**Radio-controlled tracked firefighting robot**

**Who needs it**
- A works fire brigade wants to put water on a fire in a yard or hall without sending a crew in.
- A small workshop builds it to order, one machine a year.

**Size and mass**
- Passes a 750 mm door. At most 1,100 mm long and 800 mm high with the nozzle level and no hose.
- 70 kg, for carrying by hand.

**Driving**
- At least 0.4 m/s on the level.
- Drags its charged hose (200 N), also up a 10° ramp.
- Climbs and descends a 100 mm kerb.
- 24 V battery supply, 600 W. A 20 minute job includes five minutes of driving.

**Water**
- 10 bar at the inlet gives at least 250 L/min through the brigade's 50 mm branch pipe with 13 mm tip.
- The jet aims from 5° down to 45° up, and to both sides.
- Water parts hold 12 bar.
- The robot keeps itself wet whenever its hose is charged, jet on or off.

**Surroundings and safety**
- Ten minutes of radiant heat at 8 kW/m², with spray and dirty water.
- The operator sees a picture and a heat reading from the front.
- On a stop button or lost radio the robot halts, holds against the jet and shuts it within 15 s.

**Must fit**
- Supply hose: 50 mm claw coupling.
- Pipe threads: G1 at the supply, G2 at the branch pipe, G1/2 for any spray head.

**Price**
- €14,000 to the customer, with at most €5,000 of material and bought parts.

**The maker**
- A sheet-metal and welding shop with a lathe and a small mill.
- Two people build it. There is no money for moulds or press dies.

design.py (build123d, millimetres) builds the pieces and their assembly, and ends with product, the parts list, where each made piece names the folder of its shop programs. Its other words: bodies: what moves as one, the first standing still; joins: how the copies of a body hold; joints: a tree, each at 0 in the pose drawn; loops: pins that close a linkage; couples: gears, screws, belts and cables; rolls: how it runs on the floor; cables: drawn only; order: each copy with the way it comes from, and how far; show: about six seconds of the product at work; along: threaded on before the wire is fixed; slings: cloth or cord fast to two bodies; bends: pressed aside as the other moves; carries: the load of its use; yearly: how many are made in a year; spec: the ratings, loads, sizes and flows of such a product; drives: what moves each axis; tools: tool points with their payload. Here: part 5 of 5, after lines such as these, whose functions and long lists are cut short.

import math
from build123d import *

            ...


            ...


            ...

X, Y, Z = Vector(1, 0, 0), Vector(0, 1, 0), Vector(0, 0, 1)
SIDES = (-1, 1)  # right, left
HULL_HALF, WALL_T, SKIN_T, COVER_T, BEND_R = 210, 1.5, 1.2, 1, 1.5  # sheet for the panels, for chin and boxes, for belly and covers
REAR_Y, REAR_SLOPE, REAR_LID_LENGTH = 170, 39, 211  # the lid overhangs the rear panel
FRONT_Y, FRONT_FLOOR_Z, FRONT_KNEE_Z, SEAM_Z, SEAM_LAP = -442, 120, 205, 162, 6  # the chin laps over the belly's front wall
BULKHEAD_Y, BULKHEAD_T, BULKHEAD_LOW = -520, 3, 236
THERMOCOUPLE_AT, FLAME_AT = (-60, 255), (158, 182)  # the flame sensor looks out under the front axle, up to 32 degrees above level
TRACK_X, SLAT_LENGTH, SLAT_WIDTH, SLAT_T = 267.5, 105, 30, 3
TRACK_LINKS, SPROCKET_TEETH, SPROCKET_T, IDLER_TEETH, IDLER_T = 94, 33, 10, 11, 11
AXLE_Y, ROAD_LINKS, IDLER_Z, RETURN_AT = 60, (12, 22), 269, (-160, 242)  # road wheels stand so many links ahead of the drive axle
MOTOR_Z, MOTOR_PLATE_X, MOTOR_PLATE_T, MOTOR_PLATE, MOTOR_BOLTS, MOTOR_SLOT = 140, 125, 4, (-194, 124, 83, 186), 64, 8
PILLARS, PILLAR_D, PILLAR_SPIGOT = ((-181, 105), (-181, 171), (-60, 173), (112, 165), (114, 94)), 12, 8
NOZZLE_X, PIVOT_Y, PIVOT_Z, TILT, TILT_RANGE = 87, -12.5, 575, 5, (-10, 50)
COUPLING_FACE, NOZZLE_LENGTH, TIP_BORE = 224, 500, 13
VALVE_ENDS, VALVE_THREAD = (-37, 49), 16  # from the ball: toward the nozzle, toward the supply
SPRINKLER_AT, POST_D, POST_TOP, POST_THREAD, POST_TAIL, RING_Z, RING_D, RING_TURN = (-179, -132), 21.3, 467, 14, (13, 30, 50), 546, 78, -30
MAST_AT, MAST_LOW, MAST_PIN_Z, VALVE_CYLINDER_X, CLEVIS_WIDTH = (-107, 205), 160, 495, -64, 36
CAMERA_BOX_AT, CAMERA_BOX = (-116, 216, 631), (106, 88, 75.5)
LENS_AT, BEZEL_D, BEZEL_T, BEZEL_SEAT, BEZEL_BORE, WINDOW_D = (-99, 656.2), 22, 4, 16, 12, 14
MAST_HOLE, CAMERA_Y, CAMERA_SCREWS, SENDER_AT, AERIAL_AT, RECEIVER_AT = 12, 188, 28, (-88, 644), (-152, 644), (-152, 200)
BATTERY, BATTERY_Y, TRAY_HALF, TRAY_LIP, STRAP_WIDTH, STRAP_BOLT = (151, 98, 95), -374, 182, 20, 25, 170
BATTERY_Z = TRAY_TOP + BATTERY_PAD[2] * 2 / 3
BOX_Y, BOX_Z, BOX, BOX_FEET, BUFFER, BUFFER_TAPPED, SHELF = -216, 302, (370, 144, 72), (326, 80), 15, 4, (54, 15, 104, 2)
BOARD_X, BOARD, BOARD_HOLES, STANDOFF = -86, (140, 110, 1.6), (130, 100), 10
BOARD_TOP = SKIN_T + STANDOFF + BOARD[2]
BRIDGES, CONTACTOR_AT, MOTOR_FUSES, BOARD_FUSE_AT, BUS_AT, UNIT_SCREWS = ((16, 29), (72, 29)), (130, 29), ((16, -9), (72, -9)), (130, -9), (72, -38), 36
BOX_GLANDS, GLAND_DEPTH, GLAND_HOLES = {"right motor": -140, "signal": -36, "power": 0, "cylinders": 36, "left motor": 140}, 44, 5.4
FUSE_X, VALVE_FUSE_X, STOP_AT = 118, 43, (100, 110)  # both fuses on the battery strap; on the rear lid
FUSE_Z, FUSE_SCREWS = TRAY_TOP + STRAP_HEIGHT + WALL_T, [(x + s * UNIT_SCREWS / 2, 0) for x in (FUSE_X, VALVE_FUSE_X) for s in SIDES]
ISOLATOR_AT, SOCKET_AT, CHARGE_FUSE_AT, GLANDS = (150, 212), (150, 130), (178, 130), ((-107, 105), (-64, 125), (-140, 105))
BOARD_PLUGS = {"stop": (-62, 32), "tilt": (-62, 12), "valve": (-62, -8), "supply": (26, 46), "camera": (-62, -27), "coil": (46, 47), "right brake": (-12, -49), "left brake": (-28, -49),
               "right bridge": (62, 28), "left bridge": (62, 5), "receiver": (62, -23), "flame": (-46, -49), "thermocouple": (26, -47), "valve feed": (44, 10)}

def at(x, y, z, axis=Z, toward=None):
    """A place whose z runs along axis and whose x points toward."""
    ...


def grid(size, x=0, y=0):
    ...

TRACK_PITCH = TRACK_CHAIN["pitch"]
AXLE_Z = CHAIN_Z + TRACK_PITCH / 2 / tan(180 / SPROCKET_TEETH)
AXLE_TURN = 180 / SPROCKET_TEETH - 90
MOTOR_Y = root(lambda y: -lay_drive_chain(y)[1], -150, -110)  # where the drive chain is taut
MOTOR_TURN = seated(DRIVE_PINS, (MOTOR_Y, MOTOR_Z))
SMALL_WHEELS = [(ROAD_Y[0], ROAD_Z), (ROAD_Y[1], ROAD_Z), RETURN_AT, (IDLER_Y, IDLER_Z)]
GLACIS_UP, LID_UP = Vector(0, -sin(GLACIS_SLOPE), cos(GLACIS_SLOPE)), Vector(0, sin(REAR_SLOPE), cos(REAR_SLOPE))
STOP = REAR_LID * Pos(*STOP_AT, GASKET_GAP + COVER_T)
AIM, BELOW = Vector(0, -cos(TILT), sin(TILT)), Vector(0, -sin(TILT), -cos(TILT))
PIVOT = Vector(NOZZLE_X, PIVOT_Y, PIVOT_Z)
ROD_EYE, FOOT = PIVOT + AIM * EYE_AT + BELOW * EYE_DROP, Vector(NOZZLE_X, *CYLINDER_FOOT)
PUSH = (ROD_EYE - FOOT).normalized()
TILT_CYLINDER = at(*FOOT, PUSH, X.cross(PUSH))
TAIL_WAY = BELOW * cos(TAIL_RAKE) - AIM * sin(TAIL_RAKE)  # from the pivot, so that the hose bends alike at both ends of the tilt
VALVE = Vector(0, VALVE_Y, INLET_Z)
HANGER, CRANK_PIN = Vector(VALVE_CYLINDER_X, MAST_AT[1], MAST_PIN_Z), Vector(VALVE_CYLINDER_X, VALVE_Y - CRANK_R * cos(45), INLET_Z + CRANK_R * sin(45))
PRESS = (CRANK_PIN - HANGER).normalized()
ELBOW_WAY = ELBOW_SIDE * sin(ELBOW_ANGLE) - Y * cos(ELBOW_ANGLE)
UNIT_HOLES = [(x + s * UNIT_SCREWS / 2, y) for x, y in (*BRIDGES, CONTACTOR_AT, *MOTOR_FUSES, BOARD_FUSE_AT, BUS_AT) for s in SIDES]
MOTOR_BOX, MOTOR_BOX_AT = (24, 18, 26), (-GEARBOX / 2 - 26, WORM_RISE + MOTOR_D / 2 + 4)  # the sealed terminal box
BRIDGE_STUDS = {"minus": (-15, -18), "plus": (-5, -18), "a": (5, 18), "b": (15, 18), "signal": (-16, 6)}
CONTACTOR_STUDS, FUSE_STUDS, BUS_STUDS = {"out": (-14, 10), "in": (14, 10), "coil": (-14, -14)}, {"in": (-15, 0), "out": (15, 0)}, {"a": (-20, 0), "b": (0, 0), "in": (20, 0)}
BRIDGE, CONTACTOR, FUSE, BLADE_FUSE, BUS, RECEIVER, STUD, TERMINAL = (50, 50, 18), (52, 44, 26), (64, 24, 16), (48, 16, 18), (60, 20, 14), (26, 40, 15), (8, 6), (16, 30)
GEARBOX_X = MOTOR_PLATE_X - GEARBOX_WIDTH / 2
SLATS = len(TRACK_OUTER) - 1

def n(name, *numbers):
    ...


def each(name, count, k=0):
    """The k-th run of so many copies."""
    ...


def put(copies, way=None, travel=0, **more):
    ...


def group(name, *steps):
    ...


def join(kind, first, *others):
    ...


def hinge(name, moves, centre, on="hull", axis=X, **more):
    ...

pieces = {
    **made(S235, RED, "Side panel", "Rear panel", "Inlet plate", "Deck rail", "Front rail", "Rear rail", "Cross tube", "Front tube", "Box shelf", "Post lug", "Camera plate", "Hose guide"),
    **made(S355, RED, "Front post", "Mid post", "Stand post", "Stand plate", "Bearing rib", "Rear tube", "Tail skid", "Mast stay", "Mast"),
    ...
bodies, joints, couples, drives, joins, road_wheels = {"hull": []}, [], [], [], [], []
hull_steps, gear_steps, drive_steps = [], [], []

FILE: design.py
for k, (s, side) in enumerate(zip(SIDES, ("right", "left"))):
    out, inward, i = X * s, X * -s, k + 1
    panel_of, shaft, motor, track = f"Side panel-{i}", f"Drive shaft-{i}", f"Gear motor-{i}", f"Track chain-{i}"
    rings, housings, grubs = [f"Outer flange unit ring-{i}", f"Flange unit ring-{i}"], [f"Outer flange unit-{i}", f"Flange unit-{i}"], each("Set screw", 2, k)
    discs = each("Wheel disc", 2, k)
    bodies[f"{side} drive wheel"] = [shaft, *rings, *grubs, f"Set screw-{4 + i}", *discs, *each("Hub bolt", 4, k), *each("Hub bolt nut", 4, k),
                                     *[f"{p}-{i}" for p in ("Chain wheel key", "Hub key", "Chain wheel", "Wheel hub", "Track sprocket", "Hub ring", "Washer M16", "Shaft nut")]]
    bodies[f"{side} motor shaft"] = [f"Gear motor shaft-{i}", f"Pinion key-{i}", f"Pinion-{i}", f"Set screw-{6 + i}"]
    joints += [hinge(f"{side} drive", f"{side} drive wheel", (s * TRACK_X, AXLE_Y, AXLE_Z)), hinge(f"{side} motor", f"{side} motor shaft", (s * GEARBOX_X, MOTOR_Y, MOTOR_Z))]
    couples.append({"follows": f"{side} motor", "drive": f"{side} drive", "between": [f"Pinion-{i}", f"Chain wheel-{i}"], "belt": f"Drive chain-{i}"})
    # The motor's spring brake holds 58 N m at the wheel whenever its coil has no current
    drives.append({"joint": f"{side} drive", "by": [motor, f"Gear motor shaft-{i}"], "rated": 26, "peak": 50, "speed": 308, "brake": True})

    # MIG welds of the frame
    joins += join("weld", panel_of, "Belly-1", "Chin-1", "Rear panel-1", "Bulkhead-1", "Front tube-1", *[f"{p}-{i}" for p in ("Deck rail", "Front rail", "Rear rail", "Front post", "Mid post", "Stand post", "Box shelf")], *each("Outrigger", 2, k))
    joins += join("weld", f"Deck rail-{i}", f"Front rail-{i}", f"Rear rail-{i}", f"Mid post-{i}", f"Stand post-{i}", "Cross tube-1") + join("weld", f"Front post-{i}", f"Front rail-{i}", "Front tube-1")
    joins += join("weld", f"Front rail-{i}", "Cross tube-2") + join("weld", f"Stand post-{i}", *each("Stand plate", 2, k)) + join("press", f"Box shelf-{i}", *each("Buffer nut", 2, k))
    joins += join("weld", f"Bearing rib-{i}", panel_of, f"Stand post-{i}", "Rear panel-1") + join("press", panel_of, f"Corner nut-{i}")
    joins += join("weld", f"Track rail-{i}", *each("Outrigger", 2, k), *each("Wheel post", 2, k)) + join("weld", f"Motor plate-{i}", f"Motor foot-{i}", f"Jack lug-{i}", *each("Motor pillar", len(PILLARS), k))
    joins += [j for rail, first, count in (("Deck rail", 0, 3), ("Front rail", 6, 3), ("Rear rail", 12, 2)) for j in join("crimp", f"{rail}-{i}", *n("Rivet nut", *range(first + k * count + 1, first + i * count + 1)))]
    joins += join("weld", track, *each("Slat", SLATS, k)) + join("clamp", track, f"Link clip-{i}") + join("glue", panel_of, f"Side liner-{i}") + join("press", f"Seal plate-{i}", f"Shaft seal-{i}") + join("snap", panel_of, *each("Hole plug", 4, k))
    hull_steps += [put(panel_of, out, 60), put(f"Deck rail-{i}", inward, 40), put(f"Front rail-{i}", Z, 120), put(f"Rear rail-{i}", inward, 40),
                   put([f"Front post-{i}", f"Mid post-{i}", f"Stand post-{i}", f"Box shelf-{i}"], inward, 60), put(f"Bearing rib-{i}", inward, 40), put(each("Stand plate", 2, k), path=[[0, 10, 0], list(inward * 60), [0, 0, 230]]),
                   put(each("Outrigger", 2, k), out, 40), put(f"Track rail-{i}", out, 40), put(each("Wheel post", 2, k), out, 40)]

    drive_steps += [
        group(f"{side} seal", put(f"Seal plate-{i}"), put(f"Shaft seal-{i}", out, 20)), put(f"@{side} seal", path=[list(inward * 60), [0, 0, 330]]),
        put([housings[0], rings[0]], out, 50), put(each("Outer unit bolt", 2, k), out, 50), put(each("Lock nut M14", 2, k), inward, 30),
        put(shaft, out, 170), put(grubs[0], Z, 20), put(f"Chain wheel key-{i}", path=[list(Vector(0, cos(AXLE_TURN), sin(AXLE_TURN)) * 8), [0, 30, 0], [0, 0, 320]]), put(f"Chain wheel-{i}", inward, 90),
        put(f"Set screw-{4 + i}", out.cross(Vector(0, cos(AXLE_TURN), sin(AXLE_TURN))), 20),
        group(f"{side} drive unit", put(f"Motor plate-{i}"), put(each("Motor pillar", len(PILLARS), k), out, 20), put([f"Motor foot-{i}", f"Jack lug-{i}"], inward, 20),
              put([housings[1], rings[1]], inward, 40), put(each("Inner unit bolt", 2, k), inward, 50), put(each("Lock nut M10", 2, k), out, 30),
              put([motor, f"Gear motor shaft-{i}"], inward, 60), put(each("Motor washer", 4, k), out, 20), put(each("Motor bolt", 4, k), out, 30),
              put(f"Jack nut-{i}", Y, 15), put(f"Jack screw-{i}", Y, 40), put(f"Pinion key-{i}", Vector(0, cos(MOTOR_TURN), sin(MOTOR_TURN)), 10),
              put(f"Pinion-{i}", out, 40), put(f"Set screw-{6 + i}", out.cross(Vector(0, cos(MOTOR_TURN), sin(MOTOR_TURN))), 15)),
        put(f"@{side} drive unit", path=[list(inward * 45), [0, 0, 110], [0, 23, 0], [0, 0, 230]]), put(each("Pillar screw", len(PILLARS), k), out, 30), put(each("Foot screw", 2, k), -Z, 20), put(grubs[1], Z, 20),
        # The chain is set by the jack screw, and the motor bolts are then tightened through the holes in the side panel
        put(f"Drive chain-{i}", in_place="threaded"), put(each("Hole plug", 4, k), out, 15)]

    gear_steps += [
        group(f"{side} rear wheel", put(f"Wheel hub-{i}"), put(discs[0], inward, 30), put(f"Track sprocket-{i}", out, 40), put(f"Hub ring-{i}", out, 30), put(discs[1], out, 30),
              put(each("Hub bolt", 4, k), inward, 70), put(each("Hub bolt nut", 4, k), out, 25)),
        put(f"Hub key-{i}", Vector(0, cos(AXLE_TURN), sin(AXLE_TURN)), 10), put(f"@{side} rear wheel", out, 100), put(f"Washer M16-{i}", out, 30), put(f"Shaft nut-{i}", out, 30)]
    for j, (name, (y, z)) in enumerate(zip(("rear road wheel", "front road wheel", "return idler", "front idler"), SMALL_WHEELS)):
        name, w = f"{side} {name}", 4 * k + j
        wheel = f"Road wheel-{2 * k + j + 1}" if j < 2 else f"Idler-{2 * k + j - 1}"
        inners, outers = each("Bearing inner ring", 2, w), each("Bearing outer ring", 2, w)
        bodies[name] = [wheel, *outers]
        joints.append(hinge(name, name, (s * TRACK_X, y, z)))
        if j < 2:
            road_wheels.append([name, wheel])
        else:
            couples.append({"follows": name, "drive": f"{side} drive", "between": [wheel, f"Track sprocket-{i}"], "belt": track})
        joins += join("press", wheel, *outers)
        gear_steps.append(group(name, put(wheel), put([inners[0], outers[0]], inward, 30), put([inners[1], outers[1]], out, 30)))
        fit_wheel = [put(f"@{name}", out, 80), put(f"Axle washer-{w + 1}", out, 30), put(f"Axle nut-{w + 1}", out, 30)]
        if j < 3:
            arm = f"Wheel arm-{2 * k + j + 1}" if j < 2 else f"Idler bracket-{i}"
            gear_steps += [put(each("Post sleeve", 2, 3 * k + j), out, 40), group(f"{name} arm", put(arm), put(f"Stub axle-{3 * k + j + 1}", out, 30), put(f"Stub nut-{3 * k + j + 1}", inward, 20)),
                           put(f"@{name} arm", -Z if j < 2 else Z, 200), put(each("Arm bolt", 2, 3 * k + j), out, 50), *fit_wheel]
        else:
            eyes, clips = each("Eye bolt", 2, k), each("Axle circlip", 2, k)
            gear_steps += [group(f"{side} tensioner", put(f"Front axle-{i}"), put(eyes[1], inward, 220), put(f"Set collar-{i}", inward, 70), put(f"Collar bolt-{i}", -Z, 20),
                                 put(clips[1], inward, 40), put(eyes[0], inward, 40), put(clips[0], inward, 20), put(each("Tension nut", 2, k), Y, 60)),
                           put(f"@{side} tensioner", -Y, 180), put(each("Tension nut", 2, 2 + k), path=[[0, 45, 0], list(inward * 20), [0, 0, 150]]), *fit_wheel]
    # The slats are welded to the tabs of the open chain on the bench; the track is then wrapped round its wheels and closed with the connecting link, which has no slat
    gear_steps += [group(f"{side} track", put(track), put(each("Slat", SLATS, k), out, 120), put(f"Link clip-{i}", X, 60)), put(f"@{side} track", in_place="wound")]

bodies |= {
    "nozzle": [*n("Barrel", 1), "Barrel cap-1", "Pivot sleeve-1", "Barrel tail-1", *each("Barrel lug", 2), *each("Pivot bush", 2), "Branch pipe-1", "Clevis pin-2", "Pin clip-2", "Hose ferrule-1"],
    "tilt cylinder": ["Tilt cylinder-1"], "tilt rod": ["Tilt rod-1"],
    "valve crank": ["Valve ball-1", "Valve crank-1", "Crank hub-1", "Stem nut-1", "Crank pin-1", "Crank clip-1"], "valve cylinder": ["Valve cylinder-1", "Valve cylinder case-1"], "valve rod": ["Valve rod-1"],
    "spinner": ["Sprinkler spinner-1"], "stop head": ["Stop button head-1"], "isolator knob": ["Isolator spindle-1", "Isolator knob-1"],
}
joints += [
    hinge("tilt", "nozzle", PIVOT, axis=-X, range=[a - TILT for a in TILT_RANGE]),  # the cylinder's end switches are set to these ends
    hinge("tilt cylinder swing", "tilt cylinder", FOOT),
    {"name": "tilt stroke", "type": "slide", "on": "tilt cylinder", "moves": "tilt rod", "at": list(FOOT), "axis": list(PUSH)},
    hinge("valve", "valve crank", VALVE, range=[0, 90]),  # the whole stroke of its cylinder, from shut to open
    hinge("valve cylinder swing", "valve cylinder", HANGER),
    {"name": "valve stroke", "type": "slide", "on": "valve cylinder", "moves": "valve rod", "at": list(HANGER), "axis": list(PRESS)},
    hinge("sprinkler", "spinner", (*SPRINKLER_AT, RING_Z), axis=Z, holds_by="load"),
    {"name": "stop", "type": "slide", "on": "hull", "moves": "stop head", "at": list(STOP.position), "axis": list(-LID_UP), "range": [0, 5], "holds_by": ["Stop button-1", "Stop button head-1"]},
    hinge("isolator", "isolator knob", (ISOLATOR_AT[0], REAR_Y, ISOLATOR_AT[1]), axis=Y, range=[0, 90], holds_by=["Isolator-1", "Isolator spindle-1"]),
]
drives += [
    {"joint": "tilt", "by": ["Tilt cylinder-1", "Tilt rod-1"], "rated": 60, "peak": 60, "speed": 5.5, "brake": True},  # both cylinders hold by their self-locking screws
    {"joint": "valve", "by": ["Valve cylinder-1", "Valve rod-1"], "rated": 24, "peak": 24, "speed": 9, "brake": True},
]
joins += [
    *join("weld", "Rear panel-1", "Belly-1", "Inlet plate-1", *each("Rear tube", 2), *each("Mast stay", 2)), *join("weld", "Mast-1", *each("Mast stay", 2), "Camera box-1"),
    *[j for tube in each("Stand tube", 2) for j in join("weld", tube, *each("Stand leg", 2))], *join("weld", "Stand tube-1", *each("Stand lug", 2)), *join("weld", "Inlet plate-1", "Tail skid-1"),
    *join("weld", "Upright-1", "Upright cap-1"), *join("weld", "Upright-2", "Upright cap-2"), *join("weld", "Deck-1", "Sprinkler post-1", "Hose guide-1"),
    *join("weld", "Barrel-1", "Barrel cap-1", "Pivot sleeve-1", "Barrel tail-1", *each("Barrel lug", 2)), *join("press", "Pivot sleeve-1", *each("Pivot bush", 2)),
    *join("weld", "Deck rail-1", "Post lug-1"), *join("weld", "Camera box-1", "Camera plate-1", *each("Camera end", 2)), *join("weld", "Valve crank-1", "Crank pin-1", "Crank hub-1"),
    *join("weld", "Board box-1", "Box rim-1", *each("Box end", 2)), *join("weld", "Box rim-1", *each("Box end", 2)), *join("crimp", "Box rim-1", *each("Rivet nut", 8, 2)),
    *join("weld", "Belly-1", *each("Front post", 2), *each("Mid post", 2), *each("Stand post", 2)), *join("weld", "Chin-1", "Belly-1", "Bulkhead-1"), *join("weld", "Bulkhead-1", *each("Eye pad", 2)),
    *[[a, b, "press"] for a, b in zip(each("Camera end", 2) + each("Stand plate", 4), each("Clinch nut", 2) + each("Stand nut", 4))],
    *join("press", "Valve bracket-1", "Crank bush-1"), *join("press", "Isolator spindle-1", "Isolator knob-1"),
    # high-temperature silicone; the receiver sits on foam tape
    *join("glue", "Deck-1", "Deck liner-1", "Deck gasket-1", *each("Leg seal", 2), "Hose flap-1", "Boot-1"), *join("glue", "Front plate-1", "Front liner-1", *each("Front gasket", 2)),
    *join("glue", "Rear lid-1", "Rear gasket-1"), *join("glue", "Board lid-1", "Box gasket-1"), *join("glue", "Camera lid-1", "Camera gasket-1"),
    *join("glue", "Belly-1", "Wall liner-1"), *join("glue", "Chin-1", "Chin liner-1"), *join("glue", "Bulkhead-1", "Bulkhead liner-1"),
    *join("glue", "Lens bezel-1", "Camera box-1", "Window-1"), *join("glue", "Camera box-1", "Receiver-1"),
    *join("glue", "Battery strap-1", "Strap pad-1", *n("Battery pad", 9, 10)), *join("glue", "Battery tray-1", *each("Battery pad", 8)), *join("glue", "Boot-1", "Tilt cylinder-1"),
    *join("crimp", "Barrel tail-1", "Hose ferrule-1", "Main hose-1"), *join("crimp", "Main tail-1", "Hose ferrule-2", "Main hose-1"),
    *join("clamp", "Spray hose-1", *each("Spray hose clip", 2), "Spray elbow-1", "Sprinkler post-1"),
]

order = [
    put("Belly-1"), *hull_steps, put("Front tube-1", path=[[0, -25, 12], [0, -20, 30]]), put(each("Cross tube", 2), Z, 40), put("Post lug-1", X, 30),
    group("bulkhead", put("Bulkhead-1"), put(each("Eye pad", 2), Y, 20)), put("@bulkhead", -Z, 130), put("Chin-1", -Z, 130),
    put(each("Rear tube", 2), Y, 40), put("Rear panel-1", Y, 30), put(["Inlet plate-1", *each("Mast stay", 2)], Y, 40), put(["Mast-1", "Tail skid-1"], Y, 40),
    group("camera box", put("Camera box-1"), put("Camera plate-1", Z, 90), put("Camera end-1", -X, 10), put("Camera end-2", X, 10)), put("@camera box", Z, 40),
    put(["Clinch nut-1", "Corner nut-1"], X, 15), put(["Clinch nut-2", "Corner nut-2"], -X, 15), put(each("Buffer nut", 4), Y, 15), put(each("Stand nut", 4), -Y, 15),
    put(each("Rivet nut", 6), Z, 20), put(each("Rivet nut", 6, 1), GLACIS_UP, 20), put(each("Rivet nut", 4, 3), LID_UP, 20),
    put("Side liner-1", X, 60), put("Side liner-2", -X, 60), put("Bulkhead liner-1", Y, 30), put("Chin liner-1", Z, 40), put("Wall liner-1", Y, 40),
    put(["Thermocouple-1", "Flame sensor-1", "Liner screw-1"], -Y, 20), put([*each("Sensor nut", 2), "Liner sleeve-1"], Y, 20), put("Liner washer-1", Y, 20), put("Liner nut-1", Y, 20),
    put("Clip screw-1", -X, 40), put("Clip sleeve-1", X, 40), put("Blanking screw-1", X, 20), put("Panel nut-2", -X, 20),
    put(["Charging socket-1", "Charging fuse-1", *each("Gland nut", 3)], path=[[0, -45, 0], [0, 0, 320]]), put(["Socket nut-1", "Fuse nut-1", *each("Gland", 3)], Y, 30),
    *drive_steps, *gear_steps,
    put(["Isolator-1", "Isolator spindle-1"], path=[[0, -45, 0], [0, 0, 220]]), put("Switch nut-2", Y, 30), put("Isolator knob-1", Y, 30),
    # All the valve's threads are made up on the bench. Its nipple slides straight through the rear panel, the bracket is screwed down, and only then are the back nuts run up
    group("crank", put("Valve crank-1"), put("Crank hub-1", -X, 25), put("Crank pin-1", -X, 20)), group("valve bracket", put("Valve bracket-1"), put("Crank bush-1", -X, 20)),
    group("valve", put(["Valve body-1", "Valve ball-1"]), put("Nipple-1", -Y, 20), put("Back nut-1", -Y, 50), put("Spray elbow-1", X, 20), put("Inlet coupling-1", Y, 40),
          put("@valve bracket", -X, 45), put("@crank", -X, 35), put("Stem nut-1", -X, 20),
          put(["Valve cylinder-1", "Valve cylinder case-1", "Valve rod-1"], -X, 60), put("Crank clip-1", Vector(0, -1, 1).normalized(), 15), put("Hanger bush-1", -X, 60)),
    put("Spray grommet-1", Y, 15), put("@valve", Y, 60), put([*each("Bracket screw", 2), "Back nut-2"], path=[[0, -45, 0], [0, 0, 250]]),
    group("main tail", put("Main tail-1"), put("Hose ferrule-2", ELBOW_WAY, 40)), put("@main tail", path=[[0, -45, 0], [0, 0, 250]]),
    put("Mast washer-1", X, 20), put("Mast bolt-1", X, 98), put("Mast washer-2", -X, 20), put("Mast nut-1", -X, 20),
    group("board box", put("Board box-1"), put("Box end-1", -X, 10), put("Box end-2", X, 10), put("Box rim-1", -Y, 10), put(each("Rivet nut", 8, 2), -Y, 20),
          put(each("Box gland nut", 5), path=[[0, 0, 25], [0, -50, 0]]), put([*each("Box gland", 3), "Signal gland-1", "Power gland-1"], -Z, 15), put(each("Standoff", 6), -Y, 80), put(each("Board screw", 6), Y, 15),
          put([*each("Motor driver", 2), "Contactor-1", *each("Motor fuse", 2), "Board fuse-1", "Bus bar-1"], -Y, 80), put(each("Unit screw", len(UNIT_HOLES)), Y, 15), put("Control board-1", -Y, 80), put(each("Board screw", 6, 1), -Y, 80)),
    put(each("Buffer", 4), -Y, 20), put("@board box", path=[[0, -100, 0], [0, 0, 210]]), put(each("Buffer screw", 4), path=[[0, -109, 0], [0, 0, 210]]),
    group("tray", put("Battery tray-1"), put(each("Battery pad", 8), Z, 25)), put("@tray", Z, 290),
    group("right battery", put("Battery-1"), put("Lifting tape-1", -X, 90)), group("left battery", put("Battery-2"), put("Lifting tape-2", X, 90)), put("@right battery", Z, 290), put("@left battery", Z, 290),
    group("strap", put("Battery strap-1"), put(["Fuse holder-1", "Valve fuse-1"], Z, 10), put(each("Fuse screw", 4), -Z, 15), put(["Strap pad-1", *n("Battery pad", 9, 10)], -Z, 100)),
    put("@strap", Z, 290), put(each("Strap bolt", 2), -Z, 25), put(each("Strap nut", 2), Z, 280),
    group("stand", put("Stand leg-1"), put(each("Stand tube", 2), Y, 30), put("Stand leg-2", -Y, 30), put(each("Stand lug", 2), -Y, 30),
          put(["Tilt cylinder-1", "Tilt rod-1"], PUSH, 40), put("Clevis pin-1", X, 45), put("Pin clip-1", -Y, 15)),
    put("@stand", path=[[0, 5, 0], [0, 0, 240]]), put(each("Stand sleeve", 4), Y, 25), put(each("Stand screw", 4), Y, 40),
    group("deck", put("Deck-1"), put("Sprinkler post-1", Z, 60), put("Hose guide-1", -Z, 20), put(["Deck liner-1", "Deck gasket-1"], -Z, 60), put("Hose flap-1", Z, 10)),
    put("@deck", path=[[0, 0, 80], [0, -36, 90]]), put(each("Cover screw", 6), Z, 20),
    put("Boot-1", PUSH, 190), put(each("Leg seal", 2), Z, 80), put(["Sprinkler-1", "Sprinkler spinner-1"], Z, 30),
    group("right upright", put("Upright-1"), put("Upright cap-1", Z, 10)), group("left upright", put("Upright-2"), put("Upright cap-2", Z, 10)),

    put("@right upright", Z, 80), put("@left upright", Z, 80), put(each("Upright sleeve", 2), Y, 30), put(each("Upright screw", 2), -Y, 40), put(each("Upright nut", 2), Y, 20),
    group("barrel", put("Barrel-1"), put("Pivot sleeve-1", X, 90), put("Barrel tail-1", TAIL_WAY, 20), put("Barrel cap-1", -AIM, 20), put(each("Barrel lug", 2), BELOW, 20),
          put("Pivot bush-1", -X, 20), put("Pivot bush-2", X, 20), put("Branch pipe-1", AIM, 40), put("Hose ferrule-1", TAIL_WAY, 40)),
    put("@barrel", Z, 130), put("Pivot pin-1", X, 170), *[put(f"{name}-{k}", X * s, 25) for k, s in enumerate(SIDES, 1) for name in ("Pivot washer", "Pivot nut")], put("Clevis pin-2", X, 45), put("Pin clip-2", -Y, 15),
    # The main hose is crimped at both ends on the bench, comes down through the deck with the barrel and is joined by its swivel nut
    put(["Main hose-1", "Spray hose-1"], in_place="threaded"), put([*each("Spray hose clip", 2), "P-clip-1"], along="Spray hose-1"), put("Panel nut-1", path=[[25, 0, 0], [0, 80, 0], [0, 0, 80]]),
    group("rear lid", put("Rear lid-1"), put(["Rear gasket-1", "Stop button-1"], -LID_UP, 20), put("Switch nut-1", LID_UP, 20), put("Stop button head-1", LID_UP, 30)),
    put("@rear lid", path=[list(LID_UP * 8), [0, 0, 70], [440, 0, 0]]), put(each("Cover screw", 4, 3), LID_UP, 20), put("Corner screw-1", -X, 15), put("Corner screw-2", X, 15),
    put("Camera grommet-1", Z, 90), put("Lens bezel-1", -Y, 15), put("Window-1", -Y, 15), put(each("Camera spacer", 2), Z, 90), put("Camera-1", Z, 90), put(each("Camera screw", 2), -Z, 20),
    put(["Video sender-1", "Aerial socket-1"], path=[[0, -12, 0], [0, 0, 80]]), put("Receiver-1", Z, 90), put(each("Aerial", 2), Y, 20),
    group("camera lid", put("Camera lid-1"), put("Camera gasket-1", -Z, 20)), put("@camera lid", Z, 30), put("Lid screw-1", -X, 15), put("Lid screw-2", X, 15),
    # Fuses, drivers and board are reached with only the front plate and this lid off
    group("board lid", put("Board lid-1"), put("Box gasket-1", Y, 10)), put("@board lid", path=[[0, -36, 0], [0, 0, 180]]), put(each("Box screw", 8), path=[[0, -49, 0], [0, 0, 180]]),
    group("front plate", put("Front plate-1"), put(["Front liner-1", *each("Front gasket", 2)], -Z, 20)), put("@front plate", path=[list(GLACIS_UP * 1.8), [0, -200, 0]]),
    put(each("Cover screw", 6, 1), GLACIS_UP, 20),
]


def cable(d, colour, *corners, last="hull"):
    """A cable through these corners, each rounded to 3.2 diameters; the last two points may lie on another body."""
    points = [Vector(*p) for p in corners]
    ways = [(q - p).normalized() for p, q in zip(points, points[1:])]
    through = [(points[0], ways[0])]
    for p, before, after in zip(points[1:], ways, ways[1:]):
        lead = 3.2 * d * tan(before.get_angle(after) / 2)
        through += [(p - before * lead, before), (p + after * lead, after)]
    through.append((points[-1], ways[-1]))
    bodies_of = ["hull"] * (len(through) - 2) + [last] * 2
    return {"d": d, "finish": f"{colour} rubber", "through": [[body, [round(v, 2) for v in p], [round(v, 4) for v in way]] for body, (p, way) in zip(bodies_of, through)]}


def boxed(x, up, depth):
    return x, BOX_Y - depth, BOX_Z + up


def link(start, end, level):
    """A lead from one terminal in the box to another, which runs at that distance from the back wall."""
    return boxed(*start), boxed(*start[:2], level), boxed(*end[:2], level), boxed(*end)


def leave(start, gland, hole, z, y):
    """A lead from a terminal in the box, down through one hole of a gland to the height z, and along to y."""
    x, depth = grid((GLAND_HOLES, GLAND_HOLES), BOX_GLANDS[gland], GLAND_DEPTH)[hole]
    return boxed(*start), boxed(*start[:2], max(depth, start[2] + 20)), boxed(x, -44, depth), (x, BOX_Y - depth, z), (x, y, z)


def to_pole(corners, pole, z):
    """It goes on up between the motors, and over the battery to a pole."""
    return *corners, (*corners[-1][:2], z), (*pole[:2], z), pole


def studs(centre, size, places):
    return {name: (centre[0] + x, centre[1] + y, SKIN_T + size[2] + STUD[1]) for name, (x, y) in places.items()}


def places_on(place, *points):
    return [tuple((place * Pos(*p)).position) for p in points]


plug = {name: (BOARD_X + x, y, BOARD_TOP) for name, (x, y) in BOARD_PLUGS.items()}
bridges, contactor, bus = [studs(p, BRIDGE, BRIDGE_STUDS) for p in BRIDGES], studs(CONTACTOR_AT, CONTACTOR, CONTACTOR_STUDS), studs(BUS_AT, BUS, BUS_STUDS)
motor_fuses, board_fuse = [studs(p, BLADE_FUSE, FUSE_STUDS) for p in MOTOR_FUSES], studs(BOARD_FUSE_AT, BLADE_FUSE, FUSE_STUDS)
fuse = {name: (FUSE_X + x, BATTERY_Y, FUSE_Z + FUSE[2] + STUD[1]) for name, (x, _) in FUSE_STUDS.items()}
valve_fuse = [(VALVE_FUSE_X + x, BATTERY_Y, FUSE_Z + BLADE_FUSE[2] + STUD[1]) for x, _ in FUSE_STUDS.values()]  # toward the board, toward the battery
pole = {(i, j): (i * TERMINAL[0], BATTERY_Y + j * TERMINAL[1], BATTERY_Z + BATTERY[2] + STUD[1]) for i in SIDES for j in SIDES}
isolator = [(ISOLATOR_AT[0] + s * 11.5, REAR_Y - 42, ISOLATOR_AT[1]) for s in SIDES]
tilt_gland, valve_gland = places_on(TILT_CYLINDER, (-100, 0, 29), (-67, 0, 29)), places_on(at(*HANGER, PRESS), (0, -60, 85), (0, -30, 85))
MAST_LEADS, RECEIVER_Z = (MAST_AT[1] + 6.9, MAST_AT[1] - 6.9), AERIAL_AT[1]  # the two leads pass either side of the mast's bolt
PLUG_LOOP = (7, 6, 6)  # the two wire loops in a bridge's plug: span, spacing, height
BYPASS_X = TRAY_HALF + 3  # leads to the nose pass outside the batteries, which lift straight out
MOTOR_LEAD = (GEARBOX_X + MOTOR_BOX[2] / 2, MOTOR_Y + MOTOR_BOX_AT[0], MOTOR_Z + MOTOR_BOX_AT[1])
heat_lead, flame_lead = leave(plug["thermocouple"], "signal", 1, 185, -312), leave(plug["flame"], "signal", 3, 132, -304)

# Rails. Outside the two sealed boxes every terminal has a sealed boot; every lead ahead of a branch fuse is 6 mm2
#   24 V battery: two 12 V 12 Ah batteries in series, 50 A fuse on their strap, isolator; minus on the bus bar
#   24 V drives, 2 x 13 A, 2 x 25 A peak: from the contactor through a 20 A fuse each to two 43 A H-bridges, 2.5 mm2
#   24 V board, 3 A: from the isolator through a 10 A fuse, 1 mm2, then through the board's 5 A fuse
#   24 V valve, 1.5 A: from the battery's plus, ahead of the 50 A fuse and the isolator, through a 3 A fuse of its own on the strap, 2.5 mm2; it feeds only the contacts of the valve's relays and stays live with the isolator off
#   24 V run, 2.4 A: from 24 V board through the stop button; it feeds the contactor's coil, both brakes, the tilt cylinder and all relay coils
#   9 V for the controller alone, 12 V 1 A for camera and sender, 5 V 1 A: step-down converters on the board, for up to 42 V in; receiver and flame sensor have a resettable fuse each
# Loads
#   track motors: H-bridges, 2 x 2.5 mm2 each; a 5-core lead takes each bridge 5 V and a PWM signal for each way, and brings back its current, which the controller holds to 25 A, and both motors together to 492 W; no encoders
#     in the 8-way plug at each bridge a red loop takes VCC on to R_EN and L_EN, and a white one joins R_IS to L_IS
#   brakes, 0.3 A each: a transistor on the board lifts them while the tracks are driven, 2 x 0.5 mm2
#   tilt and valve cylinders, 1.5 A each: a pair of reversing relays each, 2 x 0.75 mm2; their end switches are inside them
#   contactor coil 0.15 A: a transistor on the board; stop button: 2 x 0.75 mm2
#   camera and video sender: 12 V, up the mast; receiver: 5 V and a two-way serial line up the mast, which sends heat, flame, battery voltage and motor currents back to the operator
#   thermocouple: its amplifier on the board; flame sensor: 5 V and an analogue input; charging socket, used with the isolator off: to its battery side through a 5 A fuse, and to the battery's minus
# Plugs on the board: supply VH 2, stop VH 3, tilt VH 4, valve NV 2, camera PH 2, thermocouple PH 3, flame XH 3, receiver XH 4; the 24 V coils share XH 2 and the bridges XH 5, each with one pin-out; the valve's feed has a 6.3 mm tab
# Stop: the button, or loss of the radio, drops the contactor, sets the brakes and lets the valve's relays fall back, in which state they drive the valve shut
#   The controller senses 24 V run and keeps its outputs off after a stop, until the operator arms it again with the sticks centred
cables = [
    cable(5, "black", pole[-1, -1], (*pole[-1, -1][:2], 250), (*pole[1, -1][:2], 250), pole[1, -1]),
    cable(5, "red", pole[1, 1], (*pole[1, 1][:2], 275), (*fuse["in"][:2], 275), fuse["in"]),
    cable(5, "red", pole[1, 1], (*pole[1, 1][:2], 268), (*valve_fuse[1][:2], 268), valve_fuse[1]),
    cable(4, "red", *to_pole(leave(plug["valve feed"], "cylinders", 1, 175, -305), valve_fuse[0], 262)),
    cable(5, "red", fuse["out"], (*fuse["out"][:2], 275), (BYPASS_X, BATTERY_Y, 275), (BYPASS_X, BATTERY_Y, 216), (isolator[1][0], -300, 216), (isolator[1][0], 70, 216), (isolator[1][0], 100, isolator[1][2]), isolator[1]),
    cable(5, "red", *leave(contactor["in"], "power", 2, 170, 50), (isolator[0][0], 85, isolator[0][2]), isolator[0]),
    cable(5, "black", *to_pole(leave(bus["in"], "power", 0, 175, -305), pole[-1, 1], 248)),
    *[cable(5, "red", *link(contactor["out"], holder["in"], level)) for holder, level in zip(motor_fuses, (64, 58))],
    *[cable(4, "red", *link(holder["out"], bridge["plus"], 39)) for holder, bridge in zip(motor_fuses, bridges)],
    *[cable(4, "black", *link(bus[stud], bridge["minus"], 50)) for bridge, stud in zip(bridges, "ab")],
    *[cable(4, colour, *corners, (corners[-1][0], y, MOTOR_LEAD[2]), (s * MOTOR_LEAD[0], y, MOTOR_LEAD[2]))
      for s, side, bridge in zip(SIDES, ("right", "left"), bridges) for hole, (start, colour) in enumerate(((bridge["a"], "red"), (bridge["b"], "black"), (plug[f"{side} brake"], "grey")))
      for y in [MOTOR_LEAD[1] + 7 - 7 * hole] for corners in [leave(start, f"{side} motor", hole, 187 - 5 * hole, y)]],
    cable(5, "red", *link(contactor["in"], board_fuse["in"], 50)),
    cable(2.5, "red", *link(board_fuse["out"], plug["supply"], 68)),
    cable(2.5, "black", *link(bus["a"], (plug["supply"][0] + 3, *plug["supply"][1:]), 55)),
    cable(3, "grey", *link(plug["coil"], contactor["coil"], 62)),
    *[cable(3.5, "grey", *link(plug[name], bridge["signal"], level)) for name, bridge, level in zip(("right bridge", "left bridge"), bridges, (39, 54))],
    *[cable(1, colour, *link(*[(x + s * PLUG_LOOP[0] / 2, y + row * PLUG_LOOP[1] / 2, z) for s in SIDES], z + PLUG_LOOP[2]))
      for x, y, z in [bridge["signal"] for bridge in bridges] for row, colour in zip(SIDES, ("red", "white"))],
    cable(4, "grey", *leave(plug["stop"], "cylinders", 2, 178, 110), *places_on(STOP, (7.5, 0, -100), (7.5, 0, -47))),
    cable(4, "black", *leave(plug["tilt"], "cylinders", 3, 172, 65), (NOZZLE_X - 20, 65, 272), *tilt_gland, last="tilt cylinder"),
    cable(4, "black", *leave(plug["valve"], "cylinders", 0, 160, 40), (GLANDS[1][0], 105, GLANDS[1][1]), (GLANDS[1][0], 272, GLANDS[1][1]), *valve_gland, last="valve cylinder"),
    cable(3, "black", *leave(plug["camera"], "signal", 2, 140, 134), (GLANDS[0][0], 134, GLANDS[0][1]), (MAST_AT[0], MAST_LEADS[0], GLANDS[0][1]), (MAST_AT[0], MAST_LEADS[0], 540),
          (MAST_AT[0], MAST_AT[1] + 1.6, 600), (MAST_AT[0], MAST_AT[1] + 1.6, 695), (LENS_AT[0] + 14, CAMERA_Y, 695), (LENS_AT[0] + 14, CAMERA_Y, LENS_AT[1] + 19)),
    cable(3, "grey", *leave(plug["receiver"], "signal", 0, 146, 140), (GLANDS[2][0], 140, GLANDS[2][1]), (GLANDS[2][0], 203, GLANDS[2][1]), (MAST_AT[0], MAST_LEADS[1], 130), (MAST_AT[0], MAST_LEADS[1], 540),
          (MAST_AT[0], MAST_AT[1] - 1.6, 600), (MAST_AT[0], MAST_AT[1] - 1.6, 665), (*RECEIVER_AT, 665), (*RECEIVER_AT, CAMERA_BOX_AT[2] + SKIN_T + RECEIVER[2])),
    cable(2.5, "black", (RECEIVER_AT[0], RECEIVER_AT[1] + RECEIVER[1] / 2, RECEIVER_Z), (AERIAL_AT[0], CAMERA_BOX_AT[1] + CAMERA_BOX[1] / 2 - 14, RECEIVER_Z)),
    cable(3, "black", (SENDER_AT[0], CAMERA_Y + 8, 655), (SENDER_AT[0], 205, 655), (SENDER_AT[0], 219, SENDER_AT[1]), (SENDER_AT[0], CAMERA_BOX_AT[1] + CAMERA_BOX[1] / 2 - SKIN_T - 30, SENDER_AT[1])),
    cable(3, "green", *heat_lead, (*heat_lead[-1][:2], 224), (-BYPASS_X, heat_lead[-1][1], 224), (-BYPASS_X, -345, 245), (-BYPASS_X, -455, 245), (THERMOCOUPLE_AT[0], -455, 245),
          *[(THERMOCOUPLE_AT[0], y, THERMOCOUPLE_AT[1]) for y in (-480, BULKHEAD_Y + 14)]),
    cable(3, "grey", *flame_lead, (FLAME_AT[0], *flame_lead[-1][1:]), *[(FLAME_AT[0], y, FLAME_AT[1]) for y in (-340, FRONT_Y + 14)]),
    cable(2.5, "red", (SOCKET_AT[0] + 2, REAR_Y - 14, SOCKET_AT[1]), (SOCKET_AT[0] + 2, 128, SOCKET_AT[1]), (CHARGE_FUSE_AT[0] - 2, 128, SOCKET_AT[1]), (CHARGE_FUSE_AT[0] - 2, REAR_Y - 26, CHARGE_FUSE_AT[1])),
    cable(5, "red", (CHARGE_FUSE_AT[0] + 2, REAR_Y - 26, CHARGE_FUSE_AT[1]), (CHARGE_FUSE_AT[0] + 2, 126, CHARGE_FUSE_AT[1]), (CHARGE_FUSE_AT[0] + 2, 126, 176), (isolator[1][0], 92, isolator[1][2] - 5), isolator[1]),
    cable(2.5, "black", *to_pole(((SOCKET_AT[0] - 2, REAR_Y - 14, SOCKET_AT[1]), (SOCKET_AT[0] - 2, 138, SOCKET_AT[1]), (-20, 138, 152), (-20, -312, 152)), pole[-1, 1], 238)),
]

DRIVE_TURN = 360 / (SPROCKET_TEETH * TRACK_PITCH)  # degrees of a drive wheel for a millimetre of road
INLET = VALVE + Y * (VALVE_ENDS[1] + 33)

product = {
    "name": "Tracked firefighting robot",
    "yearly": 1,
    "pieces": pieces, "bodies": bodies, "joins": joins, "joints": joints, "couples": couples, "drives": drives,
    "loops": [{"between": ["tilt rod", "nozzle"], "at": list(ROD_EYE), "axis": [1, 0, 0]}, {"between": ["valve rod", "valve crank"], "at": list(CRANK_PIN), "axis": [1, 0, 0]}],
    "slings": [["Main hose-1", "hull", "nozzle"], ["Boot-1", "hull", "tilt cylinder"]],
    "bends": [["Hose flap-1", "Main hose-1"], ["Boot-1", "Tilt cylinder-1"], ["Boot-1", "Tilt rod-1"], ["Main hose-1", "Hose guide-1"]],
    "rolls": {"along": [0, -1, 0], "wheels": road_wheels},  # the road wheels run on the chain's plates, and the slats on the floor
    "tools": [{"on": "Branch pipe-1", "at": list(PIVOT + AIM * NOZZLE_LENGTH), "payload_kg": 1}],  # it carries no load but the water in its barrel
    "cables": cables, "order": order,
    "show": [{"move": {"roll": 600, "right drive": 600 * DRIVE_TURN, "left drive": 600 * DRIVE_TURN}, "seconds": 2}, {"move": {"tilt": 45}, "seconds": 1.5}, {"move": {"valve": 90}, "seconds": 1},
             {"move": {"tilt": -10, "sprinkler": 1080}, "seconds": 2}],
    "carries": [{"on": ["Branch pipe-1"], "newtons": 180, "way": list(-AIM)}, {"on": ["Inlet coupling-1"], "newtons": 200, "way": [0, 1, 0]}],  # the jet's reaction and the hose's drag
    "spec": {"size": [990, 640, 710], "grams": 70000, "volts": 24, "watts": 600,
             "mates": [["Barrel-1", "G2"], ["Sprinkler post-1", "G1/2"], ["Valve body-1", "G1"]],
             # 10 bar at the inlet leaves about 6.7 bar and 290 L/min at the tip; the sprinkler takes 30 L/min, with the valve open or shut
             "flows": [{"of": "water", "bar": 10, "in": list(INLET), "out": list(PIVOT + AIM * (NOZZLE_LENGTH - 10)), "open": {"valve": 90}, "shut": {"valve": 0}, "bore": 12},
                       {"of": "water", "bar": 10, "in": list(INLET), "out": [*SPRINKLER_AT, POST_TOP + 45], "open": {"valve": 0}, "bore": 3.5}],
             "loads": [{"in": "Barrel-1", "bar": 12}, {"in": "Sprinkler post-1", "bar": 12}, {"joint": "right drive", "newton_metres": 50}, {"joint": "left drive", "newton_metres": 50}]},
}
